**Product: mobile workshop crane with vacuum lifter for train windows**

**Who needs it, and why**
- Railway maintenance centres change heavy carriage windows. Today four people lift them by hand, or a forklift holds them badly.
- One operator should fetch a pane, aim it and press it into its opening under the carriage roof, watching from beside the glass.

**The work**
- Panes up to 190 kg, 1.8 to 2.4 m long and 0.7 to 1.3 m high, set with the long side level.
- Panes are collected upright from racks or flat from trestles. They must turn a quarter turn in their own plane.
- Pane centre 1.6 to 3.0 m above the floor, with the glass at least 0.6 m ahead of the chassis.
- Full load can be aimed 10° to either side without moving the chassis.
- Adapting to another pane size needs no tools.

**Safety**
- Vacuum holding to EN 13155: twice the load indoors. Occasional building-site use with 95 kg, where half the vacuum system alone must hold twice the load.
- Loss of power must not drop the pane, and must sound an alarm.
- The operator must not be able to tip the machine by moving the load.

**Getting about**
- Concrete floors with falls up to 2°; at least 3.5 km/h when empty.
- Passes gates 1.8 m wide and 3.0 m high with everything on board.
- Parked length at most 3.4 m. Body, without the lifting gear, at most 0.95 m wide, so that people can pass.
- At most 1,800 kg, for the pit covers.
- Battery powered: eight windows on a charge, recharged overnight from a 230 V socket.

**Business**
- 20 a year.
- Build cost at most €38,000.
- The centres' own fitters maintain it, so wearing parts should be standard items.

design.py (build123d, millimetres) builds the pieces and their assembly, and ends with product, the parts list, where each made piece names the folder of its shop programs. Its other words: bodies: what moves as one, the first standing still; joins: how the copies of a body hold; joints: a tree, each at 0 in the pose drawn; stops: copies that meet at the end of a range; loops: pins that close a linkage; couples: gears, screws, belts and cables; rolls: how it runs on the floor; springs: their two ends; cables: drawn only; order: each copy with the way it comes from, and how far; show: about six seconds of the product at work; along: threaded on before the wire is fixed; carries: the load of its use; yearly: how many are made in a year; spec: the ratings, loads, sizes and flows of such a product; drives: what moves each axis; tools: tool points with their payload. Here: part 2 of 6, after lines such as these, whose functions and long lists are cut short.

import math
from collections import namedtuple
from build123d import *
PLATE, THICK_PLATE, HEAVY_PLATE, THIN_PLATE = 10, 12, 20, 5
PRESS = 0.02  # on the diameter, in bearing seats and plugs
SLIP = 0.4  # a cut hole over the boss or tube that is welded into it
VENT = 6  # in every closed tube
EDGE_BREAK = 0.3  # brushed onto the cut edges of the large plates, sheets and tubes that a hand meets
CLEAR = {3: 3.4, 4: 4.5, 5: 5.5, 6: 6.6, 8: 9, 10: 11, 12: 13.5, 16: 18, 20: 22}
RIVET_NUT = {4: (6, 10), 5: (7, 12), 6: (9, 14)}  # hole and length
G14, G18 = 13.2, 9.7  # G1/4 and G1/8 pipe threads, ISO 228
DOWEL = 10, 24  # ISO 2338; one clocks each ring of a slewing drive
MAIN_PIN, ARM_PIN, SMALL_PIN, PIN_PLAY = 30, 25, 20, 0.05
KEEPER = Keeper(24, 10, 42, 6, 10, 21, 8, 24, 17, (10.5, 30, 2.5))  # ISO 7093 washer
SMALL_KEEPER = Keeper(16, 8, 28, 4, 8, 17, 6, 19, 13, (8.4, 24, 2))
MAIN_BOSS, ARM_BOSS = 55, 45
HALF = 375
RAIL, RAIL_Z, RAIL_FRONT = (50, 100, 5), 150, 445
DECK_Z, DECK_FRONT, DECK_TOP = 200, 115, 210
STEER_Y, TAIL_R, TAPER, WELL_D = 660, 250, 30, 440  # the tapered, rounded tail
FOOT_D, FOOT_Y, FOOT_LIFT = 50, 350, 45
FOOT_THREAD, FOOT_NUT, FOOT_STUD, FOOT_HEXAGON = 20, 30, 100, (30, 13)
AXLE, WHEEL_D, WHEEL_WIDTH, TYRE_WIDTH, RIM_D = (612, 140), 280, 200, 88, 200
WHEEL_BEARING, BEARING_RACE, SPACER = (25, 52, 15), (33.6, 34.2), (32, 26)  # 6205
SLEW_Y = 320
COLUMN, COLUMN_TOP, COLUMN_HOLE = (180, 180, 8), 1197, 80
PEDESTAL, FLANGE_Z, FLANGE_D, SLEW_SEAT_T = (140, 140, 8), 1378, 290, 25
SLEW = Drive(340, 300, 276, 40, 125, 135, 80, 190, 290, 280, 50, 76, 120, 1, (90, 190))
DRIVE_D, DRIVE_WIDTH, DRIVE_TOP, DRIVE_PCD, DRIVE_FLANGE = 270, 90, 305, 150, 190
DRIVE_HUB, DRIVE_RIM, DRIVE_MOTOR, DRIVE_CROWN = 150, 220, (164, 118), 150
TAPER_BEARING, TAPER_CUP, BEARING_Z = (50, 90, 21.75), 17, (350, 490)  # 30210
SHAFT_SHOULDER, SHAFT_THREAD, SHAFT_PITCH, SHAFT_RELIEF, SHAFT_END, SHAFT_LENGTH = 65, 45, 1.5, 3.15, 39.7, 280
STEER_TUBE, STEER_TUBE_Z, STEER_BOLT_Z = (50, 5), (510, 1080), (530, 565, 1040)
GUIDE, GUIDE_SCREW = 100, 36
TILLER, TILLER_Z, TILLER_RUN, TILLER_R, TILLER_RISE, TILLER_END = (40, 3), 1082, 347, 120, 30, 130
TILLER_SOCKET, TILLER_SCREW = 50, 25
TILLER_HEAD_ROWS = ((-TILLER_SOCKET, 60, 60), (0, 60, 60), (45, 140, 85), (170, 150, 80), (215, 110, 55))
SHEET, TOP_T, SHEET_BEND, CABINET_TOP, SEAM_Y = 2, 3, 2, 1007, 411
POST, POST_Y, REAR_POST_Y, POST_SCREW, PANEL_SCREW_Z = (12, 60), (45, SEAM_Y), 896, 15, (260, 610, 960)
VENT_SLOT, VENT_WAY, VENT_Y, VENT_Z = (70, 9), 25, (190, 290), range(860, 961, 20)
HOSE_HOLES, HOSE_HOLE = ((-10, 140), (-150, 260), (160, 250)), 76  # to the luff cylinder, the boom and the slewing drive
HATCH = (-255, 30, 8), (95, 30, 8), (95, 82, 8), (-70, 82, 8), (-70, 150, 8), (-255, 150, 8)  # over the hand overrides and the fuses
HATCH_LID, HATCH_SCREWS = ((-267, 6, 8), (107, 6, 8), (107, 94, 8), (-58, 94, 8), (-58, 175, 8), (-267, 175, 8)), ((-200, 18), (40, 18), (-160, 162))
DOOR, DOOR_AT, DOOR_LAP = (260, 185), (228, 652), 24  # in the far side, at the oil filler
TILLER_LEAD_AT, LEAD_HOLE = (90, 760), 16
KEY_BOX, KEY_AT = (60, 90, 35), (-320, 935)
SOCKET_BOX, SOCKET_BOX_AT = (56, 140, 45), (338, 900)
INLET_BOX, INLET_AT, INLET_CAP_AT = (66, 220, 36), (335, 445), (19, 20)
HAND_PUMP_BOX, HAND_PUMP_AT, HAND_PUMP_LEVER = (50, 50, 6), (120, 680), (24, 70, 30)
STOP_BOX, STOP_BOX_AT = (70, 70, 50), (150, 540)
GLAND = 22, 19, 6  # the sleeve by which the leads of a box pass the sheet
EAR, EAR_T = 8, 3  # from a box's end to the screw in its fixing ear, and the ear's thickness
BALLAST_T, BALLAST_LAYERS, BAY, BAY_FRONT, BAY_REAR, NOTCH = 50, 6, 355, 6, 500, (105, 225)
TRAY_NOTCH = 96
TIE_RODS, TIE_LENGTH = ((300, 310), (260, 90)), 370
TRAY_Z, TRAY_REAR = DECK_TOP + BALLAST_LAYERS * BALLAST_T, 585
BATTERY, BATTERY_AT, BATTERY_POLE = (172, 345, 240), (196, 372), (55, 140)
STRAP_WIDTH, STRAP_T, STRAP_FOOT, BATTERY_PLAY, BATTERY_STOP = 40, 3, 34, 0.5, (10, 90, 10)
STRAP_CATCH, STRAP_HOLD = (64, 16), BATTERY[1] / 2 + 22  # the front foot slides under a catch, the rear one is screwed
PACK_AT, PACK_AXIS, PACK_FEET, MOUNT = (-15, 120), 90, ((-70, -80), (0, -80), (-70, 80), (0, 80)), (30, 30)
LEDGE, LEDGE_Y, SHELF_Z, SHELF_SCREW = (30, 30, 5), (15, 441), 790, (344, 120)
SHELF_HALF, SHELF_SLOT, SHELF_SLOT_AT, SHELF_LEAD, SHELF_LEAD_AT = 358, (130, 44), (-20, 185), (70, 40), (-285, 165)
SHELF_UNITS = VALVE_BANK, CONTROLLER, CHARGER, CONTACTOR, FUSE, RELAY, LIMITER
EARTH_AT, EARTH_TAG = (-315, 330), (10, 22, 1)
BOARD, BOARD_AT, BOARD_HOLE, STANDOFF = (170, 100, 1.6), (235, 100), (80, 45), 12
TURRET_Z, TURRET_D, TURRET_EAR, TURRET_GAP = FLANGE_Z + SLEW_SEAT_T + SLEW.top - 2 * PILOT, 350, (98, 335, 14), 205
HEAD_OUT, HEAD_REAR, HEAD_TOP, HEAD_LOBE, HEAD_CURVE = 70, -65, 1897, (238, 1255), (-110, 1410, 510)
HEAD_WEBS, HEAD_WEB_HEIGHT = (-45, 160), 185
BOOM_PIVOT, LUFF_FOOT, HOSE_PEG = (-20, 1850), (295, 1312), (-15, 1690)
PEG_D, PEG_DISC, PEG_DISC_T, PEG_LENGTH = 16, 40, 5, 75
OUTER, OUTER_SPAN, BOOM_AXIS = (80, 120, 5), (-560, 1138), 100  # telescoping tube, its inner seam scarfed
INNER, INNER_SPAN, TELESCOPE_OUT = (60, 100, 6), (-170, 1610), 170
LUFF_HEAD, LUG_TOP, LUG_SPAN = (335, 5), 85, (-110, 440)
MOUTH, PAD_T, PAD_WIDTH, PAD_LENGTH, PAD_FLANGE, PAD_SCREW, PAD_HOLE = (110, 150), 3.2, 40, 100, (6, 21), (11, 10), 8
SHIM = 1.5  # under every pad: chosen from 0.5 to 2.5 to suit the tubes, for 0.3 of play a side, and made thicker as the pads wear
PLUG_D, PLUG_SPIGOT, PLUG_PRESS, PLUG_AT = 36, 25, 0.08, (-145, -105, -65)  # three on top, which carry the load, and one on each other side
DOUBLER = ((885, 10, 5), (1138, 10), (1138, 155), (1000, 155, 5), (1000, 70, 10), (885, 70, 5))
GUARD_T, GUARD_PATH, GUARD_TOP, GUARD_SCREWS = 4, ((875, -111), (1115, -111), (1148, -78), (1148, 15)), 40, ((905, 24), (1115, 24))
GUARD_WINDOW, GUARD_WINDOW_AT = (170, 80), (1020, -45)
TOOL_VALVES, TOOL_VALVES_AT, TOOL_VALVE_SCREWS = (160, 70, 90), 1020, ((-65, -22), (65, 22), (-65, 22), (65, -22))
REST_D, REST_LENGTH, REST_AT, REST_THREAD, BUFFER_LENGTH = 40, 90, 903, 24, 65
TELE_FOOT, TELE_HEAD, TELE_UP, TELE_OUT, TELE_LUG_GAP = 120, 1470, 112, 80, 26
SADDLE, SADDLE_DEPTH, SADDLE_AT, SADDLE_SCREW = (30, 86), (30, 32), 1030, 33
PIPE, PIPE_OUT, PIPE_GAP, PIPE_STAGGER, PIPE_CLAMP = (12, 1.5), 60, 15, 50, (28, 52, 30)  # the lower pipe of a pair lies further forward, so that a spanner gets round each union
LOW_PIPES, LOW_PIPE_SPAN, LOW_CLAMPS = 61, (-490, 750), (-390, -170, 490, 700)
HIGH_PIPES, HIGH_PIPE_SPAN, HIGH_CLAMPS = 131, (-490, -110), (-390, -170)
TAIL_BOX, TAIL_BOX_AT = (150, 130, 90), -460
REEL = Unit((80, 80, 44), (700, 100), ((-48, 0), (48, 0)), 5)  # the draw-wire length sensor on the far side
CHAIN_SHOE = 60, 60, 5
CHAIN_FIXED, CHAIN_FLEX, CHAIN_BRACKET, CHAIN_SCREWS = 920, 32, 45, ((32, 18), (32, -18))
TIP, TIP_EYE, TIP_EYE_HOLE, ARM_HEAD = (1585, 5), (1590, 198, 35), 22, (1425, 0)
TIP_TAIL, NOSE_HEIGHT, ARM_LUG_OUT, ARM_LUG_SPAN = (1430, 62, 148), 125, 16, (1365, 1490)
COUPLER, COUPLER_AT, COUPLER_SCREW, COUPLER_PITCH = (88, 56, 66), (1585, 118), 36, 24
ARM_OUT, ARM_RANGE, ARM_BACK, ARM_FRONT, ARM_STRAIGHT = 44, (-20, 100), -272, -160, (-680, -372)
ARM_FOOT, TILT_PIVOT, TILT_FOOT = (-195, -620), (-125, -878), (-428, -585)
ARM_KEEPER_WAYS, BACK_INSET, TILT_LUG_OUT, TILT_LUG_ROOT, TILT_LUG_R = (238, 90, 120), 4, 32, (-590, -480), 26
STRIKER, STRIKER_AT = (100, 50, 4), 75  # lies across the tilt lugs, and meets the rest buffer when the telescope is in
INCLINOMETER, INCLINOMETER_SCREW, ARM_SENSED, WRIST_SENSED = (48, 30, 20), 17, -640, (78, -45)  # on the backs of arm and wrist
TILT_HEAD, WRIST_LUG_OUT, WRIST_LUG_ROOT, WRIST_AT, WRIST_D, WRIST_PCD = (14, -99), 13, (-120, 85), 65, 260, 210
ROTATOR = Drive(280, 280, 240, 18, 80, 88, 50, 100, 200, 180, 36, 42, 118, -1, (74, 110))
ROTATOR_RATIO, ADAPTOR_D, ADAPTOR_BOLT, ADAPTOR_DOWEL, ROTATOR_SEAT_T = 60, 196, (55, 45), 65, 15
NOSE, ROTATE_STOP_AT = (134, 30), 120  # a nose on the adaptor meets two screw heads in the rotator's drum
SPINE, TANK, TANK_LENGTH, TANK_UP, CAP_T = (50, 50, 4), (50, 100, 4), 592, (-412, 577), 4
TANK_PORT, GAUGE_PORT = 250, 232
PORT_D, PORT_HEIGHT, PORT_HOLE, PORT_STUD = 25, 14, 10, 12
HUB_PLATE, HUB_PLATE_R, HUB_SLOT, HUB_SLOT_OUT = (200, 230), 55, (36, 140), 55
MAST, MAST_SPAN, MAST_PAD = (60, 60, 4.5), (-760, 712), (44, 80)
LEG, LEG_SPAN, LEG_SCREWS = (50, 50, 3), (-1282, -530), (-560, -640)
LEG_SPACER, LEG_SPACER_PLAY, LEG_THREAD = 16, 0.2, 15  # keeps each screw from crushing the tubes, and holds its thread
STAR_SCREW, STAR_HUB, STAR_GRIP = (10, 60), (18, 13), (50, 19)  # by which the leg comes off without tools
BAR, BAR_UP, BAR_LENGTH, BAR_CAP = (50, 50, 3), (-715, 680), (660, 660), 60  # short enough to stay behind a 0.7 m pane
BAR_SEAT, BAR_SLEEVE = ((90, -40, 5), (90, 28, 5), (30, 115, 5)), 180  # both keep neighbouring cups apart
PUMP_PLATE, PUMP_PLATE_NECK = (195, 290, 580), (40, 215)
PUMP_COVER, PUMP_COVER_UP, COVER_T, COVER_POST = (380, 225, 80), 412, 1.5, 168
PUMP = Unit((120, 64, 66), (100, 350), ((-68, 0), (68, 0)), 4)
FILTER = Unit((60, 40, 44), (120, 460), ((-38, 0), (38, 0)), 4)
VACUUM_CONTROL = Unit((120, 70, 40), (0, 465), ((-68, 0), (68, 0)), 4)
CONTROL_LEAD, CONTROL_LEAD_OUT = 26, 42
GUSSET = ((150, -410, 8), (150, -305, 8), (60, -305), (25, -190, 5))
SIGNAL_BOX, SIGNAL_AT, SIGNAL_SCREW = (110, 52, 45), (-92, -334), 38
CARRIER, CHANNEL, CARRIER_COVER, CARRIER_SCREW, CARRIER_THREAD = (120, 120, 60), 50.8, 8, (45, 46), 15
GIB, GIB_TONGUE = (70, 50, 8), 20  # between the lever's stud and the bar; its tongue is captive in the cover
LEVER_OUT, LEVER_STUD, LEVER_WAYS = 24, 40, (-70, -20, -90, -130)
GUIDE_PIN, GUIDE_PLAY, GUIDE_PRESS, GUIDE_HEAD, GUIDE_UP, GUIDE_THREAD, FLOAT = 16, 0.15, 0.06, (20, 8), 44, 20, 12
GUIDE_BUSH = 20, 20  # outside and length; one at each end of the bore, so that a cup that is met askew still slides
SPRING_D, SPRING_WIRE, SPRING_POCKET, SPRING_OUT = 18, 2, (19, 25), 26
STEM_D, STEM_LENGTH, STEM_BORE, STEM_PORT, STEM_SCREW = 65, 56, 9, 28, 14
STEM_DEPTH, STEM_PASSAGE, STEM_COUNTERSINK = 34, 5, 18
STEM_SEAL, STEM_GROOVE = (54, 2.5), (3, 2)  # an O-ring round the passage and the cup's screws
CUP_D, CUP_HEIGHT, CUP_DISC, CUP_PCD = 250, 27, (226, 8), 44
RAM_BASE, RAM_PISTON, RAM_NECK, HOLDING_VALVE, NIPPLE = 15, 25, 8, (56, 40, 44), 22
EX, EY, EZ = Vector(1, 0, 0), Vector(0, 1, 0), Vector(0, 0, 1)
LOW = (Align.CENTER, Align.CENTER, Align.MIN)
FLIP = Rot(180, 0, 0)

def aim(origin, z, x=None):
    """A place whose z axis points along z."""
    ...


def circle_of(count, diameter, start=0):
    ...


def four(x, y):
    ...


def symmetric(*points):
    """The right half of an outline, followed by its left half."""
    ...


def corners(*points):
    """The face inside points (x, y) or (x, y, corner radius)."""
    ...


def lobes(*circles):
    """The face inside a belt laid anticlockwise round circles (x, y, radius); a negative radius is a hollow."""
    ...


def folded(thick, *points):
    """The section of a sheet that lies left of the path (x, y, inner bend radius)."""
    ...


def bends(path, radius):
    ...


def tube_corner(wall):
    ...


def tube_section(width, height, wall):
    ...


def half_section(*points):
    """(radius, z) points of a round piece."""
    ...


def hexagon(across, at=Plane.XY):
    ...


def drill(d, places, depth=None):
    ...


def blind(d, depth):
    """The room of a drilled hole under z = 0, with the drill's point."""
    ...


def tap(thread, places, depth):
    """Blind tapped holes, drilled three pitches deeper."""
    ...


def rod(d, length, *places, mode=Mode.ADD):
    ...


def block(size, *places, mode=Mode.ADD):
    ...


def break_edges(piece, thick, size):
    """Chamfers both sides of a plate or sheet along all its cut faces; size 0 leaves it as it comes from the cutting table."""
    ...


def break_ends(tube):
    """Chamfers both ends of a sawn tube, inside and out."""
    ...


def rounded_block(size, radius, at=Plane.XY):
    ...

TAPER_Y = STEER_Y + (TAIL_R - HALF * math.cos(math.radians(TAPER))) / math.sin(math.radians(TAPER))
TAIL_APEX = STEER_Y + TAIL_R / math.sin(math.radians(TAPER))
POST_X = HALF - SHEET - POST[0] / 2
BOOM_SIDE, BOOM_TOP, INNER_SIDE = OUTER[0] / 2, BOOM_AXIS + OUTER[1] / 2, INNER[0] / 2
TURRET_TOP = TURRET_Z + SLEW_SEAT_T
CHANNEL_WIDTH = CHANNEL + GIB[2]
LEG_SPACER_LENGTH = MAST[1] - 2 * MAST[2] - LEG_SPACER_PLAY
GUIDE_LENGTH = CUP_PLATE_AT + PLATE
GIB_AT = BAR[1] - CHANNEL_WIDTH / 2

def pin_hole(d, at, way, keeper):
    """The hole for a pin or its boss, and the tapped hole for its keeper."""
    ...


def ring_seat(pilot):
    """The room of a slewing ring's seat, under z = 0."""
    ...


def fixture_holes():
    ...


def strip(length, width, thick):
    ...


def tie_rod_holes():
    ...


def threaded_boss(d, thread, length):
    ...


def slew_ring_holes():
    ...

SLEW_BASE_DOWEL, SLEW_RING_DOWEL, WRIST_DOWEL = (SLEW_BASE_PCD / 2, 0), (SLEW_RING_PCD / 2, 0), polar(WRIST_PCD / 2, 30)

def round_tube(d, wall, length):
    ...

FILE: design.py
# ---------------------------------------------------------------- ballast and cabinet
def make_ballast_plate():
    with BuildPart() as plate:
        extrude(corners((2, BAY_FRONT, 5), (BAY, BAY_FRONT, 5), (BAY, BAY_REAR, 5), (WELL_D / 2 - 40, BAY_REAR), (NOTCH[0], STEER_Y - WELL_D / 2), (*NOTCH, 10), (2, NOTCH[1], 5)), BALLAST_T)
        drill(CLEAR[16], TIE_RODS)
    return plate.part


def strap_screws():
    return [(side * BATTERY_AT[0], BATTERY_AT[1] + STRAP_HOLD) for side in (1, -1)]


def pack_feet():
    return [(PACK_AT[0] + x, PACK_AT[1] + y) for x, y in PACK_FEET]


def make_tray():
    with BuildPart() as tray:
        extrude(corners(*symmetric((BAY, BAY_FRONT, 5), (BAY, BAY_REAR), (BAY - 50, TRAY_REAR, 10), (TRAY_NOTCH, TRAY_REAR, 5), (TRAY_NOTCH, NOTCH[1], 10))), PLATE)
        drill(CLEAR[16], tie_rod_holes())
        drill(8, strap_screws() + pack_feet())
    return tray.part


def make_battery_stop():
    return strip(*BATTERY_STOP)


def make_strap_catch():
    (width, height), notch = STRAP_CATCH, (STRAP_WIDTH / 2 + 1, STRAP_T + 0.5)
    with BuildPart() as catch:
        extrude(corners(*symmetric(notch, (notch[0], 0), (width / 2, 0), (width / 2, height, 5))), PLATE)
    return catch.part


def make_battery_strap():
    end, top = BATTERY[1] / 2 + BATTERY_PLAY, BATTERY[2]
    with BuildPart() as strap:
        path = ((-end - STRAP_FOOT, 0), (-end, 0), (-end, top), (end, top), (end, 0), (end + STRAP_FOOT, 0))
        extrude(folded(STRAP_T, *bends(path, STRAP_T)), STRAP_WIDTH)
        drill(CLEAR[8], [aim((STRAP_HOLD, 0, STRAP_WIDTH / 2), EY)], STRAP_T)
    return strap.part


def cabinet_post(panel_screws):
    height = CABINET_TOP - DECK_TOP
    with BuildPart() as post:
        Box(*POST, height, align=LOW)
        tap(6, [(0, side * POST_SCREW, height) for side in (1, -1)], 14)
        for z in panel_screws:
            drill(6, [aim((POST[0] / 2, side * POST_SCREW, z - DECK_TOP), EX) for side in (1, -1)])
    return post.part


def make_cabinet_post():
    return cabinet_post(PANEL_SCREW_Z)


def make_rear_post():
    return cabinet_post(())


def make_shelf_ledge():
    width, height, wall = LEDGE
    length = LEDGE_Y[1] - LEDGE_Y[0]
    with BuildPart() as ledge:
        extrude(corners((0, 0), (width, 0), (width, wall), (wall, wall), (wall, height), (0, height)), length)
        drill(5, [aim((HALF - SHEET - POST[0] - SHELF_SCREW[0], 0, length / 2 + side * SHELF_SCREW[1]), -EY) for side in (1, -1)], wall)
    return ledge.part


def holes_of(unit, side=1):
    return [(side * unit.at[0] + x, unit.at[1] + y) for x, y in unit.holes]


def shelf_screws():
    return [(x, sum(LEDGE_Y) / 2 + y) for x, y in four(*SHELF_SCREW)]


def board_screws():
    return [(column * BOARD_HOLE[0], row * BOARD_HOLE[1]) for column in (-1, 0, 1) for row in (-1, 1)]


def board_holes():
    return [(BOARD_AT[0] + x, BOARD_AT[1] + y) for x, y in board_screws()]


def make_shelf():
    with BuildPart() as shelf:
        with BuildSketch():
            add(corners(*symmetric((SHELF_HALF, BAY_FRONT, 5), (SHELF_HALF, LEDGE_Y[1], 5), (NOTCH[0], LEDGE_Y[1], 5), (*NOTCH, 10))))
            for size, at in ((SHELF_SLOT, SHELF_SLOT_AT), (SHELF_LEAD, SHELF_LEAD_AT)):
                with Locations(at):
                    SlotOverall(*size, mode=Mode.SUBTRACT)
        extrude(amount=THIN_PLATE)
        drill(CLEAR[5], shelf_screws())
        drill(3, board_holes())
        drill(5, [EARTH_AT])
        for unit in SHELF_UNITS:
            drill(unit.screw, holes_of(unit))
    return shelf.part


def make_valve_driver_board():
    with BuildPart() as board:
        Box(*BOARD, align=LOW)
        drill(3.2, board_screws())
    return board.part


def on_front(x, z):
    return aim((x, 0, z), -EY, EX)


def on_side(side, y, z):
    return aim((side * HALF, y, z), EX * side, EY * side)


def ears(box):
    return [Pos(0, end * (box[1] / 2 + EAR), 0) for end in (1, -1)]


def panel_screws(y):
    return [on_side(side, y, z) for side in (1, -1) for z in PANEL_SCREW_Z]


def shell_screws():
    return panel_screws(POST_Y[0] + POST_SCREW) + panel_screws(SEAM_Y - POST_SCREW)


def shell_boxes():
    return {KEY_BOX: on_front(*KEY_AT), SOCKET_BOX: on_front(*SOCKET_BOX_AT), INLET_BOX: on_side(-1, *INLET_AT), HAND_PUMP_BOX: on_side(-1, *HAND_PUMP_AT)}


def lead_hole(box):
    """Where the lead of a box on the cabinet passes through the sheet."""
    return Pos(0, box[1] / 2 - 15 if box == INLET_BOX else 0, 0)


def door_screws():
    return four(DOOR[0] / 2 - DOOR_LAP, (DOOR[1] + DOOR_LAP) / 2)


def make_cabinet_shell(edge=EDGE_BREAK):
    rim = ((-HALF, SEAM_Y - 1), (-HALF, 0), (HALF, 0), (HALF, SEAM_Y - 1))
    with BuildPart() as shell:
        with BuildSketch(Plane.XY.offset(DECK_TOP)):
            add(folded(SHEET, *bends(rim, SHEET_BEND)))
        extrude(amount=CABINET_TOP - DECK_TOP)
        with BuildSketch(Plane.YZ):
            with Locations(*((y, z) for y in VENT_Y for z in VENT_Z)):
                SlotOverall(*VENT_SLOT, rotation=VENT_WAY)
        extrude(amount=HALF, both=True, mode=Mode.SUBTRACT)
        add(rounded_block((*DOOR, SHEET), 10, Plane(on_side(1, *DOOR_AT) * FLIP)), mode=Mode.SUBTRACT)
        break_edges(shell, SHEET, edge)
        drill(CLEAR[6], shell_screws(), SHEET)
        drill(RIVET_NUT[5][0], [on_side(1, *DOOR_AT) * Pos(*at) for at in door_screws()], SHEET)
        drill(RIVET_NUT[4][0], [at * ear for box, at in shell_boxes().items() for ear in ears(box)], SHEET)
        drill(GLAND[0], [at * lead_hole(box) for box, at in shell_boxes().items()], SHEET)
    return shell.part


def make_service_door():
    with BuildPart() as door:
        add(rounded_block((DOOR[0] + DOOR_LAP, DOOR[1] + 2 * DOOR_LAP, SHEET), 10))
        drill(CLEAR[5], door_screws())
    return door.part


def make_rear_hood(edge=EDGE_BREAK):
    rim = ((HALF, SEAM_Y + 1), (HALF, TAPER_Y, SHEET_BEND), (0, TAIL_APEX, TAIL_R - SHEET), (-HALF, TAPER_Y, SHEET_BEND), (-HALF, SEAM_Y + 1))
    with BuildPart() as hood:
        with BuildSketch(Plane.XY.offset(DECK_TOP)):
            add(folded(SHEET, *rim))
        extrude(amount=CABINET_TOP - DECK_TOP)
        break_edges(hood, SHEET, edge)
        drill(CLEAR[6], panel_screws(SEAM_Y + POST_SCREW), SHEET)
    return hood.part


def front_top_screws():
    return [(side * POST_X, y) for side in (1, -1) for y in (POST_Y[0] - POST_SCREW, SEAM_Y - POST_SCREW)]


def rear_top_screws():
    return [(side * x, y) for side in (1, -1) for x, y in ((POST_X, SEAM_Y + POST_SCREW), (POST_SCREW, REAR_POST_Y))]


def make_front_top(edge=EDGE_BREAK):
    gap, front = COLUMN[0] / 2 + 2, SLEW_Y - COLUMN[1] / 2 - 2
    with BuildPart() as top:
        extrude(corners(*symmetric((HALF, 0, 4), (HALF, SEAM_Y - 1), (gap, SEAM_Y - 1), (gap, front, 12))), TOP_T)
        extrude(corners(*HATCH), TOP_T, mode=Mode.SUBTRACT)
        break_edges(top, TOP_T, edge)
        drill(CLEAR[6], front_top_screws())
        drill(HOSE_HOLE, HOSE_HOLES)
        drill(RIVET_NUT[5][0], HATCH_SCREWS)
    return top.part


def make_roof_hatch(edge=EDGE_BREAK):
    with BuildPart() as hatch:
        extrude(corners(*HATCH_LID), SHEET)
        break_edges(hatch, SHEET, edge)
        drill(CLEAR[5], HATCH_SCREWS)
    return hatch.part


def make_rear_top(edge=EDGE_BREAK):
    with BuildPart() as top:
        extrude(corners((HALF, SEAM_Y + 1), (HALF, TAPER_Y), (0, TAIL_APEX, TAIL_R), (-HALF, TAPER_Y), (-HALF, SEAM_Y + 1)), TOP_T)
        break_edges(top, TOP_T, edge)
        drill(CLEAR[6], rear_top_screws())
        drill(STEER_TUBE[0] + 6, [(0, STEER_Y)])
        drill(RIVET_NUT[5][0], [(x, STEER_Y + y) for x, y in four(GUIDE_SCREW, GUIDE_SCREW)])
        drill(RIVET_NUT[4][0], [Pos(*STOP_BOX_AT) * ear for ear in ears(STOP_BOX)])
        drill(GLAND[0], [STOP_BOX_AT])
        drill(LEAD_HOLE, [TILLER_LEAD_AT])
    return top.part


# ---------------------------------------------------------------- head
def make_turret_plate(edge=EDGE_BREAK):
    out, forward, radius = TURRET_EAR
    gap = HEAD_OUT + PLATE + 0.5
    with BuildPart() as plate:
        with BuildSketch():
            add(lobes((0, 0, TURRET_D / 2), (-out, -forward, radius), (out, -forward, radius)))
            add(corners(*symmetric((gap, -2 * forward), (gap, -TURRET_GAP, 10))), mode=Mode.SUBTRACT)
        extrude(amount=SLEW_SEAT_T)
        Hole(COLUMN_HOLE / 2)
        break_edges(plate, SLEW_SEAT_T, edge)
        add(FLIP * ring_seat(SLEW.neck), mode=Mode.SUBTRACT)
        drill(CLEAR[6], fixture_holes())
        drill(CLEAR[12], slew_ring_holes())
        drill(DOWEL[0], [SLEW_RING_DOWEL])
    return plate.part


def make_head_plate(edge=EDGE_BREAK):
    foot, (rear, bottom), (x, y, radius) = TURRET_TOP, HEAD_LOBE, HEAD_CURVE
    with BuildPart() as plate:
        with BuildSketch() as outline:
            add(corners((HEAD_REAR, foot), (rear, foot, 5), (rear, bottom, 55), (x + 2 * radius, bottom), (x + 2 * radius, HEAD_TOP), (HEAD_REAR, HEAD_TOP, 45)))
            with Locations((x, y)):
                Circle(radius, mode=Mode.INTERSECT)
            fillet(outline.vertices().group_by(Axis.Y)[0].sort_by(Axis.X)[-1], 70)
            fillet(outline.vertices().group_by(Axis.Y)[-1].sort_by(Axis.X)[-1], 150)
        extrude(amount=PLATE)
        break_edges(plate, PLATE, edge)
        pin_hole(MAIN_BOSS + SLIP, BOOM_PIVOT, -90, KEEPER)
        pin_hole(MAIN_BOSS + SLIP, LUFF_FOOT, 90, KEEPER)
        drill(PEG_D + SLIP, [HOSE_PEG])
    return plate.part


def make_head_web():
    return strip(2 * HEAD_OUT, HEAD_WEB_HEIGHT, PLATE)


def make_hose_peg():
    with BuildPart() as peg:
        rod(PEG_D, PEG_LENGTH, (0, 0, 0))
        rod(PEG_DISC, PEG_DISC_T, (0, 0, PEG_LENGTH - PEG_DISC_T))
    return peg.part


# ---------------------------------------------------------------- outer boom
def pipe_clamps():
    return [(along, LOW_PIPES) for along in LOW_CLAMPS] + [(along, HIGH_PIPES) for along in HIGH_CLAMPS]


def boom_top_screws():
    """(along, out) of the screws of the tail box and of the chain's fixed end."""
    return [(TAIL_BOX_AT + end * (TAIL_BOX[0] / 2 + EAR), 0) for end in (1, -1)], [(CHAIN_FIXED + along, out) for along, out in CHAIN_SCREWS]


def make_outer_boom():
    start, wall = OUTER_SPAN[0], OUTER[2]
    with BuildPart() as boom:
        extrude(tube_section(*OUTER), OUTER_SPAN[1] - start)
        drill(5, [aim((-BOOM_SIDE, up - BOOM_AXIS, along - start), -EX) for along, up in pipe_clamps()], wall)
        drill(REEL.screw, [aim((BOOM_SIDE, up - BOOM_AXIS, along - start), EX) for along, up in holes_of(REEL)], wall)
        drill(5, [aim((-out, OUTER[1] / 2, along - start), EY) for screws in boom_top_screws() for along, out in screws], wall)
    return boom.part


def tube_cap(width, height, wall, thick, vent=0):
    with BuildPart() as cap:
        add(rounded_block((width, height, thick), tube_corner(wall)))
        if vent:
            Hole(vent / 2)
    return cap.part


def make_tail_cap():
    return tube_cap(*OUTER, THIN_PLATE, VENT)


def make_boom_lug(edge=EDGE_BREAK):
    rear, front = LUG_SPAN
    with BuildPart() as lug:
        extrude(lobes((rear + 10, LUG_TOP - 10, 10), (rear + 10, 50, 10), (0, 0, 46), (165, -175, -190), (*LUFF_HEAD, 55), (front - 10, 50, 10), (front - 10, LUG_TOP - 10, 10)), PLATE)
        break_edges(lug, PLATE, edge)
        drill(MAIN_BOSS + SLIP, [(0, 0)])
        pin_hole(MAIN_BOSS + SLIP, LUFF_HEAD, 180, KEEPER)
    return lug.part


def mouth_pads():
    """Places on the mouth ring: y points out of the opening, z along the boom."""
    reach = OUTER[1] / 2 - OUTER[2], OUTER[0] / 2 - OUTER[2]
    return [Rot(0, 0, 90 * k) * Pos(0, reach[k % 2], THICK_PLATE) for k in range(4)]


def pad_screws():
    return [Pos(side * PAD_SCREW[0], PAD_SCREW[1], 0) for side in (1, -1)]


def make_mouth_ring():
    with BuildPart() as ring:
        with BuildSketch():
            RectangleRounded(*MOUTH, 12)
            RectangleRounded(*(size - 2 * (OUTER[2] - SHIM) for size in OUTER[:2]), tube_corner(OUTER[2]) - OUTER[2], mode=Mode.SUBTRACT)
        extrude(amount=THICK_PLATE)
        drill(6, [pad * screw for pad in mouth_pads() for screw in pad_screws()])
    return ring.part


def make_mouth_pad():
    thick, height = PAD_FLANGE
    with BuildPart() as pad:
        with BuildSketch(Plane.YZ):
            Polygon((-PAD_T, -PAD_LENGTH), (0, -PAD_LENGTH), (0, 0), (height, 0), (height, thick), (-PAD_T, thick), align=None)
        extrude(amount=PAD_WIDTH / 2, both=True)
        drill(PAD_HOLE, [Pos(0, SHIM, 0) * screw for screw in pad_screws()], thick)
    return pad.part


def make_mouth_shim():
    with BuildPart() as shim:
        with BuildSketch(Plane.YZ):
            add(folded(SHIM, (0, SHIM - PAD_LENGTH), (0, 0, SHIM), (PAD_FLANGE[1] - SHIM, 0)))
        extrude(amount=PAD_WIDTH / 2, both=True)
        drill(CLEAR[6], pad_screws(), SHIM)
    return shim.part


def make_doubler():
    with BuildPart() as doubler:
        extrude(corners(*DOUBLER), PLATE)
        drill(8, GUARD_SCREWS)
        drill(6, [(SADDLE_AT, TELE_UP + side * SADDLE_SCREW) for side in (1, -1)])
    return doubler.part


def make_telescope_lug():
    reach = TELE_OUT - BOOM_SIDE
    with BuildPart() as lug:
        extrude(lobes((-60, -reach, 0), (24, -reach, 0), (0, 0, 24), (-SMALL_KEEPER.reach, 0, 14)), PLATE)
        pin_hole(SMALL_PIN, (0, 0), 180, SMALL_KEEPER)
    return lug.part


def make_guard_side():
    (rear, bottom), (knee, _), (front, rise), _ = GUARD_PATH
    with BuildPart() as side:
        with BuildSketch():
            add(corners((rear, bottom - 4, 5), (knee + 2, bottom - 4, 10), (front + 2, rise - 4, 10), (front + 2, 15), (OUTER_SPAN[1] - 4, 15), (OUTER_SPAN[1] - 4, GUARD_TOP, 5), (rear, GUARD_TOP, 5)))
            with Locations(GUARD_WINDOW_AT):
                RectangleRounded(*GUARD_WINDOW, 15, mode=Mode.SUBTRACT)
        extrude(amount=GUARD_T)
        drill(CLEAR[8], GUARD_SCREWS)
    return side.part


def make_guard_floor():
    width = 2 * (BOOM_SIDE + PLATE)
    with BuildPart() as floor:
        extrude(folded(GUARD_T, *bends(GUARD_PATH, 8)), width)
        drill(CLEAR[6], [aim((TOOL_VALVES_AT + x, GUARD_PATH[0][1], width / 2 + y), EY) for x, y in TOOL_VALVE_SCREWS], GUARD_T)
    return floor.part


def make_rest_post():
    with BuildPart() as post:
        Cylinder(REST_D / 2, REST_LENGTH, align=LOW)
        chamfer(post.edges().filter_by(GeomType.CIRCLE), 1)
        tap(8, [(0, 0, REST_LENGTH)], REST_THREAD)
    return post.part


def make_long_pipe():
    return round_tube(*PIPE, LOW_PIPE_SPAN[1] - LOW_PIPE_SPAN[0])


def make_short_pipe():
    return round_tube(*PIPE, HIGH_PIPE_SPAN[1] - HIGH_PIPE_SPAN[0])


# ---------------------------------------------------------------- inner boom
def tail_plugs():
    """Places on the inner boom's tube; z points out of its wall."""
    walls = (EX, INNER_SIDE, PLUG_AT[:1]), (-EX, INNER_SIDE, PLUG_AT[:1]), (-EY, INNER[1] / 2, PLUG_AT[:1]), (EY, INNER[1] / 2, PLUG_AT)
    return [aim(way * reach + EZ * (along - INNER_SPAN[0]), way) for way, reach, plugs in walls for along in plugs]


def make_inner_boom():
    with BuildPart() as boom:
        extrude(tube_section(*INNER), INNER_SPAN[1] - INNER_SPAN[0])
        drill(PLUG_SPIGOT, tail_plugs(), INNER[2])
    return boom.part


def make_tail_pad():
    with BuildPart() as pad:
        Cylinder(PLUG_D / 2, PAD_T, align=LOW)
        chamfer(pad.edges().group_by(Axis.Z)[-1], 1)
        rod(PLUG_SPIGOT + PLUG_PRESS, SHIM + INNER[2], FLIP)
        chamfer(pad.edges().group_by(Axis.Z)[0], 0.5)
    return pad.part


def make_nose_cap():
    return tube_cap(INNER[0], NOSE_HEIGHT, INNER[2], THIN_PLATE)


def coupler_screws():
    return [(COUPLER_AT[0] + side * COUPLER_SCREW, COUPLER_AT[1]) for side in (1, -1)]


def make_tip_cheek():
    rear, low, high = TIP_TAIL
    with BuildPart() as cheek:
        extrude(lobes((*TIP, 48), TIP_EYE, (TIP_EYE[0] - TIP_EYE[2] - 15, high + 15, -15), (rear + 8, high - 8, 8), (rear + 8, low + 8, 8), (TIP[0] - 80, low - 30, -30)), PLATE)
        drill(ARM_BOSS + SLIP, [TIP])
        drill(TIP_EYE_HOLE, [TIP_EYE[:2]])
        drill(6, coupler_screws())
    return cheek.part


def make_arm_rod_lug():
    under = BOOM_AXIS - INNER[1] / 2
    with BuildPart() as lug:
        extrude(lobes((ARM_LUG_SPAN[0], under, 0), (ARM_HEAD[0] - KEEPER.reach, ARM_HEAD[1], 14), (*ARM_HEAD, 28), (ARM_LUG_SPAN[1], under, 0)), PLATE)
        pin_hole(ARM_PIN, ARM_HEAD, 180, KEEPER)
    return lug.part


def make_chain_shoe():
    with BuildPart() as shoe:
        extrude(tube_section(*CHAIN_SHOE), CHAIN_BRACKET)
        drill(5, [aim((out, CHAIN_SHOE[1] / 2, along), EY) for along, out in CHAIN_SCREWS], CHAIN_SHOE[2])
    return shoe.part


# ---------------------------------------------------------------- arm and wrist
def make_arm_plate(edge=EDGE_BREAK):
    low, high = ARM_STRAIGHT
    with BuildPart() as plate:
        extrude(lobes((0, 0, 48), (ARM_BACK + 40, high, 40), (ARM_BACK + 40, low, 40), (*TILT_PIVOT, 42), (ARM_FRONT + 60, low - 10, -60), (ARM_FRONT + 60, high - 28, -60)), PLATE)
        break_edges(plate, PLATE, edge)
        for at, way in zip(((0, 0), ARM_FOOT, TILT_PIVOT), ARM_KEEPER_WAYS):
            pin_hole(ARM_PIN, at, way, KEEPER)
    return plate.part


def inclinometer_screws():
    return [Pos(side * INCLINOMETER_SCREW, 0, 0) for side in (1, -1)]


def make_arm_back():
    with BuildPart() as back:
        add(strip(2 * ARM_OUT, ARM_STRAIGHT[1] - ARM_STRAIGHT[0], PLATE))
        drill(5, [Pos(0, ARM_SENSED - sum(ARM_STRAIGHT) / 2, 0) * screw for screw in inclinometer_screws()])
    return back.part


def make_tilt_lug():
    low, high = TILT_LUG_ROOT
    with BuildPart() as lug:
        extrude(lobes((*TILT_FOOT, TILT_LUG_R), (ARM_BACK + BACK_INSET, low, 0), (ARM_BACK + BACK_INSET, high, 0)), PLATE)
        pin_hole(SMALL_PIN, TILT_FOOT, 20, SMALL_KEEPER)
    return lug.part


def make_striker():
    return plain_tube(STRIKER, 2 * (TILT_LUG_OUT + PLATE))


def make_wrist_lug():
    low, high = WRIST_LUG_ROOT
    with BuildPart() as lug:
        extrude(lobes((0, 0, 36), (*TILT_HEAD, 24), (WRIST_AT, low, 0), (WRIST_AT, high, 0)), PLATE)
        drill(ARM_BOSS + SLIP, [(0, 0)])
        pin_hole(SMALL_PIN, TILT_HEAD, 60, SMALL_KEEPER)
    return lug.part


def wrist_sensor():
    """On the wrist plate's back."""
    return Pos(*WRIST_SENSED) * Rot(0, 0, 90) * FLIP


def make_wrist_plate():
    with BuildPart() as plate:
        Cylinder(WRIST_D / 2, ROTATOR_SEAT_T, align=LOW)
        add(Pos(0, 0, ROTATOR_SEAT_T) * ring_seat(ROTATOR.pilot), mode=Mode.SUBTRACT)
        drill(CLEAR[6], fixture_holes())
        drill(CLEAR[10], circle_of(6, WRIST_PCD))
        drill(DOWEL[0], [WRIST_DOWEL])
        drill(5, [wrist_sensor() * screw for screw in inclinometer_screws()])
    return plate.part


# ---------------------------------------------------------------- vacuum frame
def make_adaptor():
    with BuildPart() as adaptor:
        with BuildSketch():
            Circle(ADAPTOR_D / 2)
            RectangleRounded(*NOSE, 3, align=(Align.MIN, Align.CENTER))
        extrude(amount=ROTATOR_SEAT_T)
        add(FLIP * ring_seat(ROTATOR.neck), mode=Mode.SUBTRACT)
        drill(CLEAR[12], four(*ADAPTOR_BOLT))
        drill(DOWEL[0], [(ADAPTOR_DOWEL, 0)])
    return adaptor.part


def make_spine():
    with BuildPart() as spine:
        extrude(tube_section(*SPINE), TANK_UP[1] - TANK_UP[0] - TANK[1])
        drill(VENT, [aim((SPINE[0] / 2, 0, 30), EX)], 2 * SPINE[2])
    return spine.part


def tank_ports():
    """Valve, inlet and gauge, on a tank that lies along z; z of each points out of its wall."""
    middle = TANK_LENGTH / 2
    return aim((0, TANK[1] / 2, middle + TANK_PORT), EY, EZ), aim((0, TANK[1] / 2, middle - TANK_PORT), EY, EZ), aim((-TANK[0] / 2, 0, middle + GAUGE_PORT), -EX, EZ)


def make_vacuum_tank():
    with BuildPart() as tank:
        extrude(tube_section(*TANK), TANK_LENGTH)
        drill(PORT_HOLE, tank_ports(), TANK[2])
    return tank.part


def make_tank_port():
    return threaded_boss(PORT_D, G14, PORT_HEIGHT)


def make_tank_cap():
    return tube_cap(*TANK, CAP_T)


def make_hub_plate():
    with BuildPart() as plate:
        with BuildSketch():
            RectangleRounded(*HUB_PLATE, HUB_PLATE_R)
            with Locations((HUB_SLOT_OUT, 0), (-HUB_SLOT_OUT, 0)):
                RectangleRounded(*HUB_SLOT, 12, mode=Mode.SUBTRACT)
        extrude(amount=PLATE)
    return plate.part


def make_mast_pad():
    return strip(*MAST_PAD, PLATE)


def leg_tube(section, span, hole):
    with BuildPart() as tube:
        extrude(tube_section(*section), span[1] - span[0])
        break_ends(tube)
        drill(hole, [aim((0, section[1] / 2, up - span[0]), EY) for up in LEG_SCREWS])
    return tube.part


def make_mast():
    return leg_tube(MAST, MAST_SPAN, CLEAR[10])


def make_leg():
    return leg_tube(LEG, LEG_SPAN, LEG_SPACER)


def make_leg_spacer():
    """Tapped at the end that lies away from the screw's grip."""
    with BuildPart() as spacer:
        add(make_ring(STAR_SCREW[0], LEG_SPACER - LEG_SPACER_PLAY, LEG_SPACER_LENGTH))
        drill(CLEAR[STAR_SCREW[0]], [FLIP], LEG_SPACER_LENGTH - LEG_THREAD)
    return spacer.part


def plain_tube(section, length):
    with BuildPart() as tube:
        extrude(tube_section(*section), length)
    return tube.part


def make_lower_bar():
    return plain_tube(BAR, BAR_LENGTH[0])


def make_bar_sleeve():
    return plain_tube(MAST, BAR_SLEEVE)


def make_bar_seat():
    with BuildPart() as seat:
        extrude(corners(*symmetric(*BAR_SEAT)), THIN_PLATE)
    return seat.part


def make_bar_cap():
    return tube_cap(BAR_CAP, BAR_CAP, BAR[2], CAP_T, VENT)


def cover_posts():
    return [(side * COVER_POST, PUMP_COVER_UP) for side in (1, -1)]


def pump_plate_screws():
    return [hole for side in (1, -1) for unit in (PUMP, FILTER) for hole in holes_of(unit, side)] + holes_of(VACUUM_CONTROL)


def make_pump_plate(edge=EDGE_BREAK):
    (half, low, high), (neck, bottom) = PUMP_PLATE, PUMP_PLATE_NECK
    with BuildPart() as plate:
        extrude(corners(*symmetric((neck, bottom, 10), (neck + 50, low, 30), (half, low, 10), (half, high, 10))), THIN_PLATE)
        break_edges(plate, THIN_PLATE, edge)
        drill(4, pump_plate_screws())
        drill(5, cover_posts())
        drill(LEAD_HOLE, [(side * FILTER.at[0], FILTER.at[1]) for side in (1, -1)])
        drill(CONTROL_LEAD, [(side * CONTROL_LEAD_OUT, VACUUM_CONTROL.at[1]) for side in (1, -1)])
    return plate.part


def make_pump_cover(edge=EDGE_BREAK):
    """A tray with open corners; its two ends are short, for the hoses and leads."""
    length, width, depth = PUMP_COVER
    with BuildPart() as cover:
        with BuildSketch(Plane.YZ):
            add(folded(COVER_T, *bends(((-width / 2, depth), (-width / 2, 0), (width / 2, 0), (width / 2, depth)), SHEET_BEND)))
        extrude(amount=length / 2 - 4, both=True)
        with BuildSketch(Plane.XZ):
            add(folded(COVER_T, *bends(((-length / 2, depth - 30), (-length / 2, 0), (length / 2, 0), (length / 2, depth - 30)), SHEET_BEND)))
        extrude(amount=width / 2 - 6, both=True)
        break_edges(cover, COVER_T, edge)
        drill(CLEAR[5], [(x, 0) for x, _ in cover_posts()], COVER_T)
    return cover.part


def signal_screws():
    return [(SIGNAL_AT[0] + side * SIGNAL_SCREW, SIGNAL_AT[1]) for side in (1, -1)]

def make_gusset():
    with BuildPart() as gusset:
        extrude(corners(*symmetric(*GUSSET)), THIN_PLATE)
        drill(CLEAR[5], signal_screws())
        drill(LEAD_HOLE, [SIGNAL_AT])
    return gusset.part


# ---------------------------------------------------------------- cup carriers
GUIDES = [(0, GUIDE_UP), (0, -GUIDE_UP)]
CUP_SPRINGS = [(-SPRING_OUT, GUIDE_UP), (SPRING_OUT, -GUIDE_UP)]
STEM_SCREWS = [(STEM_SCREW, 0), (-STEM_SCREW, 0)]


def make_carrier():
    with BuildPart() as carrier:
        Box(*CARRIER, align=LOW)
        block((CARRIER[0], CHANNEL_WIDTH, CHANNEL), (0, 0, 0), mode=Mode.SUBTRACT)
        drill(GUIDE_BUSH[0], GUIDES)
        drill(SPRING_POCKET[0], [(x, y, CARRIER[2]) for x, y in CUP_SPRINGS], SPRING_POCKET[1])
        tap(6, [Pos(x, y, 0) * FLIP for x, y in four(*CARRIER_SCREW)], CARRIER_THREAD)
        drill(8, [aim((LEVER_OUT, CARRIER[1] / 2, CHANNEL / 2), EY)], CARRIER[1] / 2)
    return carrier.part


def make_gib():
    length, width, thick = GIB
    with BuildPart() as gib:
        extrude(corners(*symmetric((length / 2, -width / 2), (length / 2, width / 2), (GIB_TONGUE / 2, width / 2), (GIB_TONGUE / 2, CHANNEL / 2 + CARRIER_COVER, 2))), thick)
    return gib.part


def make_carrier_cover():
    with BuildPart() as cover:
        add(rounded_block((*CARRIER[:2], CARRIER_COVER), 3))
        drill(CLEAR[6], four(*CARRIER_SCREW))
        with BuildSketch():
            with Locations((0, CARRIER[1] / 2), (0, -CARRIER[1] / 2)):
                SlotCenterToCenter(CARRIER[1] - 2 * GUIDE_UP, SMALL_KEEPER.washer[1] + 1, rotation=90)
            with Locations((LEVER_OUT, GIB_AT + GIB[2] / 2)):
                Rectangle(GIB_TONGUE + 1, GIB[2] + 2)
        extrude(amount=CARRIER_COVER, mode=Mode.SUBTRACT)
    return cover.part


def make_guide_pin():
    """Pressed through the cup plate up to its head; a screw and washer at its tail stop the cup."""
    with BuildPart() as guide:
        rod(GUIDE_PIN - GUIDE_PLAY, GUIDE_LENGTH, FLIP)
        rod(GUIDE_PIN + GUIDE_PRESS, PLATE, FLIP)
        rod(*GUIDE_HEAD, (0, 0, 0))
        ends = guide.edges().group_by(Axis.Z)
        chamfer(ends[0] + ends[-1], 1)
        tap(8, [Pos(0, 0, -GUIDE_LENGTH) * FLIP], GUIDE_THREAD)
    return guide.part


def make_cup_plate():
    with BuildPart() as plate:
        add(rounded_block((*CARRIER[:2], PLATE), 3))
        drill(GUIDE_PIN, GUIDES)
        with Locations(*(Pos(x, y, 0) * FLIP for x, y in STEM_SCREWS)):
            CounterSinkHole(CLEAR[8] / 2, STEM_COUNTERSINK / 2, counter_sink_angle=90)
    return plate.part


def make_cup_stem():
    with BuildPart() as stem:
        Cylinder(STEM_D / 2, STEM_LENGTH, align=LOW)
        chamfer(stem.edges().filter_by(GeomType.CIRCLE), 1)
        with Locations((0, 0, STEM_LENGTH)):
            add(blind(STEM_BORE, STEM_DEPTH), mode=Mode.SUBTRACT)
        with BuildSketch(Plane.XY.offset(STEM_LENGTH)):
            Circle((sum(STEM_SEAL) + STEM_GROOVE[0]) / 2)
            Circle((sum(STEM_SEAL) - STEM_GROOVE[0]) / 2, mode=Mode.SUBTRACT)
        extrude(amount=-STEM_GROOVE[1], mode=Mode.SUBTRACT)
        port = aim((0, STEM_D / 2, STEM_PORT), EY)
        tap(G18, [port], 10)
        drill(STEM_PASSAGE, [port], STEM_D / 2)
        tap(6, [(x, y, STEM_LENGTH) for x, y in circle_of(4, CUP_PCD)], 14)
        tap(8, [Pos(x, y, 0) * FLIP for x, y in STEM_SCREWS], 17)
    return stem.part


def make_cup_spring():
    return round_tube(SPRING_D, SPRING_WIRE, SPRING_POCKET[1] + FLOAT)


# ---------------------------------------------------------------- standard fasteners
HEXAGON_HEAD = {6: (10, 4), 8: (13, 5.3), 10: (16, 6.4), 12: (18, 7.5), 16: (24, 10)}
CAP_HEAD = {3: (5.5, 2.5), 4: (7, 3), 5: (8.5, 4), 6: (10, 5), 8: (13, 6), 10: (16, 8), 12: (18, 10)}
BUTTON_HEAD = {4: (7.6, 2.2, 2.5), 5: (9.5, 2.75, 3), 6: (10.5, 3.3, 4)}
NUT_HEIGHT = {"ISO7040": {8: 6.8, 10: 8.4, 16: 14.8}}


def make_screw(standard, d, length):
    with BuildPart() as screw:
        rod(d, length, FLIP)
        chamfer(screw.edges().group_by(Axis.Z)[0], 0.1 * d)
        if standard == "ISO4017":
            extrude(hexagon(HEXAGON_HEAD[d][0]), HEXAGON_HEAD[d][1])
        elif standard == "ISO4762":
            Cylinder(CAP_HEAD[d][0] / 2, d, align=LOW)
            extrude(hexagon(CAP_HEAD[d][1], Plane.XY.offset(d)), -0.55 * d, mode=Mode.SUBTRACT)
        elif standard == "ISO7380":
            across, height, key = BUTTON_HEAD[d]
            revolve(half_section((0, 0), (across / 2, 0), (across / 2, 0.15 * height), (0.42 * across, 0.55 * height), (0.25 * across, height), (0, height)), Axis.Z)
            extrude(hexagon(key, Plane.XY.offset(height)), -0.6 * height, mode=Mode.SUBTRACT)
        elif standard == "ISO10642":
            revolve(half_section((0, 0), (1.12 * d, 0), (d / 2, -0.62 * d), (0, -0.62 * d)), Axis.Z)
            extrude(hexagon(5), -0.4 * d, mode=Mode.SUBTRACT)
    return screw.part


def make_nut(standard, d):
    height, across = NUT_HEIGHT[standard][d], HEXAGON_HEAD[d][0]
    with BuildPart() as nut:
        extrude(hexagon(across), height)
        if standard == "ISO7040":
            rod(0.9 * across, 0.3 * d, (0, 0, height))
        Hole(d / 2)
    return nut.part


def make_tie_rod():
    with BuildPart() as tie:
        rod(16, TIE_LENGTH, FLIP)
    return tie.part


def make_standoff(thread, across, length, stud):
    with BuildPart() as standoff:
        extrude(hexagon(across), length)
        rod(thread, stud, FLIP)
        drill(thread, [(0, 0, length)], 3 * thread)
    return standoff.part


def make_grease_nipple():
    with BuildPart() as nipple:
        revolve(half_section((0, -5.5), (3, -5.5), (3, 3), (2.2, 5), (3.25, 8), (2, 10.5), (0, 10.5)), Axis.Z)
        extrude(hexagon(7), 3)
    return nipple.part


def make_thumb_screw():
    """DIN 653, M5 x 10."""
    with BuildPart() as screw:
        Cylinder(10, 4, align=LOW)
        chamfer(screw.edges().filter_by(GeomType.CIRCLE), 0.5)
        rod(5, 10, FLIP)
    return screw.part


def make_dowel():
    with BuildPart() as dowel:
        rod(*DOWEL, (0, 0, 0))
        chamfer(dowel.edges().filter_by(GeomType.CIRCLE), 0.5)
    return dowel.part


def make_o_ring(bore, cord):
    with BuildPart() as ring:
        Torus((bore + cord) / 2, cord / 2)
    return ring.part


def make_rivet_nut(thread):
    """The bulge that it is set with is left out."""
    d, length = RIVET_NUT[thread]
    with BuildPart() as nut:
        rod(d, length, FLIP)
        Hole(thread / 2)
    return nut.part


def make_tube_plug(width, height, wall):
    """Its ribs are drawn as one face, as they lie in the tube."""
    with BuildPart() as plug:
        add(rounded_block((width, height, 3), tube_corner(wall)))
        add(rounded_block((width - 2 * wall + 2 * PRESS, height - 2 * wall + 2 * PRESS, 14), wall, Plane.XY.offset(-14)))
        block((width - 4 * wall, height - 4 * wall, 14), FLIP, mode=Mode.SUBTRACT)
    return plug.part


# ---------------------------------------------------------------- bought: wheels and bearings
def make_stabiliser_foot():
    with BuildPart() as foot:
        rod(FOOT_THREAD, FOOT_STUD, FLIP)
        extrude(hexagon(FOOT_HEXAGON[0]), FOOT_HEXAGON[1])
        rod(FOOT_D, DECK_Z - RAIL[1] - FOOT_NUT - FOOT_HEXAGON[1] - FOOT_LIFT, (0, 0, FOOT_HEXAGON[1]))
        chamfer(foot.edges().group_by(Axis.Z)[-1], 2)
    return foot.part


def make_wheel_centre():
    _, seat, wide = WHEEL_BEARING
    rim, half = RIM_D / 2, WHEEL_WIDTH / 2
    side = [(seat / 2 - 4, half - wide), ((seat - PRESS) / 2, half - wide), ((seat - PRESS) / 2, half), (40, half), (44, 10), (rim - 14, 10), (rim - 10, half), (rim, half)]
    with BuildPart() as centre:
        revolve(half_section(*side, *((r, -z) for r, z in reversed(side))), Axis.Z)
    return centre.part


def make_tyre(d, rim, width):
    with BuildPart() as tyre:
        Cylinder(d / 2, width)
        fillet(tyre.edges().filter_by(GeomType.CIRCLE), 14)
        Hole(rim / 2)
    return tyre.part


def make_drive_tyre():
    """Crowned, so that it steers lightly at a standstill."""
    with BuildPart() as tyre:
        with BuildSketch(Plane.XZ) as section:
            with Locations((DRIVE_RIM / 2, 0)):
                Rectangle(DRIVE_D - DRIVE_RIM, DRIVE_WIDTH, align=(Align.MIN, Align.CENTER))
            with Locations(Pos(DRIVE_D / 2 - DRIVE_CROWN, 0) * Rot(0, 0, 180)):
                Circle(DRIVE_CROWN, mode=Mode.INTERSECT)
            fillet(section.vertices().group_by(Axis.X)[1], 8)
        revolve(axis=Axis.Z)
    return tyre.part


def make_ring(bore, d, width):
    return round_tube(d, (d - bore) / 2, width)


def make_bearing_cup():
    with BuildPart() as cup:
        revolve(half_section((36.7, 0), (TAPER_BEARING[1] / 2, 0), (TAPER_BEARING[1] / 2, TAPER_CUP), (41.6, TAPER_CUP)), Axis.Z)
    return cup.part


def make_bearing_cone():
    """The inner ring with its caged rollers."""
    bore, _, width = TAPER_BEARING
    with BuildPart() as cone:
        revolve(half_section((bore / 2, 1.75), (34, 1.75), (34, 3), (37.5, 3), (41.5, TAPER_CUP), (34, 19), (34, width), (bore / 2, width)), Axis.Z)
    return cone.part


def make_lock_nut():
    """KM9."""
    with BuildPart() as nut:
        add(make_ring(SHAFT_THREAD, 65, 10))
        block((6, 6, 10), *circle_of(4, 66), mode=Mode.SUBTRACT)
    return nut.part


def make_drive_case():
    """The gearbox with its arm and flange; the wheel runs on the gearbox's hub."""
    axis, side = DRIVE_D / 2, DRIVE_WIDTH / 2
    with BuildPart() as case:
        with BuildSketch(Plane.YZ.offset(side + 8)):
            add(lobes((0, axis, 105), (45, DRIVE_TOP - 20, 15), (-45, DRIVE_TOP - 20, 15)))
        extrude(amount=42)
        rod(DRIVE_FLANGE, 22, (0, 0, DRIVE_TOP - 22))
        rod(170, 8, aim((side + 0.5, 0, axis), EX))
        rod(DRIVE_HUB, DRIVE_WIDTH + 1, aim((-side - 0.5, 0, axis), EX))
        drill(10, [(x, y, DRIVE_TOP) for x, y in circle_of(4, DRIVE_PCD, 45)], 20)
    return case.part


def make_drive_motor():
    with BuildPart() as motor:
        Cylinder(DRIVE_MOTOR[0] / 2, DRIVE_MOTOR[1], align=LOW)
        chamfer(motor.edges().group_by(Axis.Z)[-1], 8)
        block((50, 30, 50), (0, 92, 40))
    return motor.part


def make_drive_brake():
    with BuildPart() as brake:
        Cylinder(55, 38, align=LOW)
        chamfer(brake.edges().group_by(Axis.Z)[-1], 4)
        drill(40, [(0, 0, 38)], 6)
    return brake.part


def make_tiller_head():
    with BuildPart() as head:
        for z, width, height in TILLER_HEAD_ROWS:
            with BuildSketch(Plane.XY.offset(z)):
                RectangleRounded(width, height, 20)
        loft(ruled=True)
        rod(TILLER[0] + 0.2, TILLER_SOCKET, FLIP, mode=Mode.SUBTRACT)
        drill(CLEAR[8], [aim((0, 0, -TILLER_SCREW), EX)])
        for side in (1, -1):
            with BuildLine(Plane.XZ) as loop:
                FilletPolyline(*((side * x, z) for x, z in ((40, 35), (130, 55), (178, 135), (150, 200), (40, 190))), radius=40)
            with BuildSketch(Plane(loop.line @ 0, z_dir=loop.line % 0)):
                Circle(16)
            sweep(path=loop.line)
            rod(44, 24, aim((side * 62, 0, 140), EX * side))  # the throttle's thumb wheel
    return head.part


def make_belly_button():
    with BuildPart() as button:
        add(rounded_block((96, 48, 28), 18))
        fillet(button.edges().group_by(Axis.Z)[-1], 12)
    return button.part


# ---------------------------------------------------------------- bought: hydraulics
def ram_eye(ram, x, way, width):
    with BuildPart() as eye:
        with Locations((x, 0, 0)):
            Cylinder(ram.pin, width)
        with Locations((x + way * (ram.pin + RAM_NECK) / 2, 0, 0)):
            Box(ram.pin + RAM_NECK, 1.4 * ram.pin, min(width, 1.4 * ram.pin))
        drill(ram.pin + 0.1, [(x, 0)])
    return eye.part


def valve_seat(ram):
    """The middle of the holding valve, which stands on the barrel near its foot."""
    return Pos(ram.pin + RAM_NECK + 15 + HOLDING_VALVE[0] / 2, -ram.tube / 2 - 3 - HOLDING_VALVE[1] / 2, 0)


def make_barrel(ram):
    neck, seat = ram.pin + RAM_NECK, valve_seat(ram).position
    port, line = neck + RAM_BASE + RAM_PISTON + ram.stroke - 15, -ram.tube / 2 - 8
    with BuildPart() as barrel:
        rod(ram.tube, ram.barrel - neck, aim((neck, 0, 0), EX))
        chamfer(barrel.edges().filter_by(GeomType.CIRCLE), 2)
        block((30, HOLDING_VALVE[0], ram.tube / 2 + 3), aim((seat.X, 0, 0), -EY, EZ))
        rod(20, ram.tube / 2 + 16, aim((port, 0, 0), -EY))
        rod(8, port - seat.X - HOLDING_VALVE[0] / 2, aim((port, line, 0), -EX))  # the line to the rod side
        rod(ram.bore, RAM_PISTON + ram.stroke, aim((neck + RAM_BASE, 0, 0), EX), mode=Mode.SUBTRACT)
        rod(ram.rod + 0.1, ram.barrel, aim((neck + RAM_BASE, 0, 0), EX), mode=Mode.SUBTRACT)
        add(ram_eye(ram, 0, 1, ram.foot))
    return barrel.part


def make_piston_rod(ram):
    neck = ram.pin + RAM_NECK
    with BuildPart() as piston_rod:
        rod(ram.bore - 0.1, RAM_PISTON, aim((neck + RAM_BASE, 0, 0), EX))
        rod(ram.rod, ram.closed - 2 * neck - RAM_BASE, aim((neck + RAM_BASE, 0, 0), EX))
        add(ram_eye(ram, ram.closed, -1, ram.eye))
    return piston_rod.part


def valve_nipples(way):
    reach = HOLDING_VALVE[0 if way.X else 1] / 2
    return [aim(way * reach + EZ * out, way) for out in (11, -11)]


def hose_nipples(places):
    for at in places:
        extrude(hexagon(17, Plane(at)), NIPPLE / 2)
    rod(13, NIPPLE, *places)


def make_holding_valve(way):
    with BuildPart() as valve:
        Box(*HOLDING_VALVE)
        hose_nipples(valve_nipples(way))
        for out in (12, -12):  # the two counterbalance cartridges
            extrude(hexagon(15, Plane((HOLDING_VALVE[0] / 2, -9, out), z_dir=EX)), 26)
    return valve.part


def worm_axis(size):
    """The middle of a slewing drive's worm; z points to the motor."""
    return aim((0, (size.gear + size.worm) / 2 + 0.5, size.worm_z), EX * size.side, EY * size.side)


def on_rotator(holes):
    """Holes of the wrist plate or the adaptor, as they lie on the rotator."""
    return [(-up, across) for across, up in holes]


def rotator_base_holes():
    return on_rotator(circle_of(6, WRIST_PCD))


def rotator_ring_holes():
    return on_rotator(four(*ADAPTOR_BOLT))
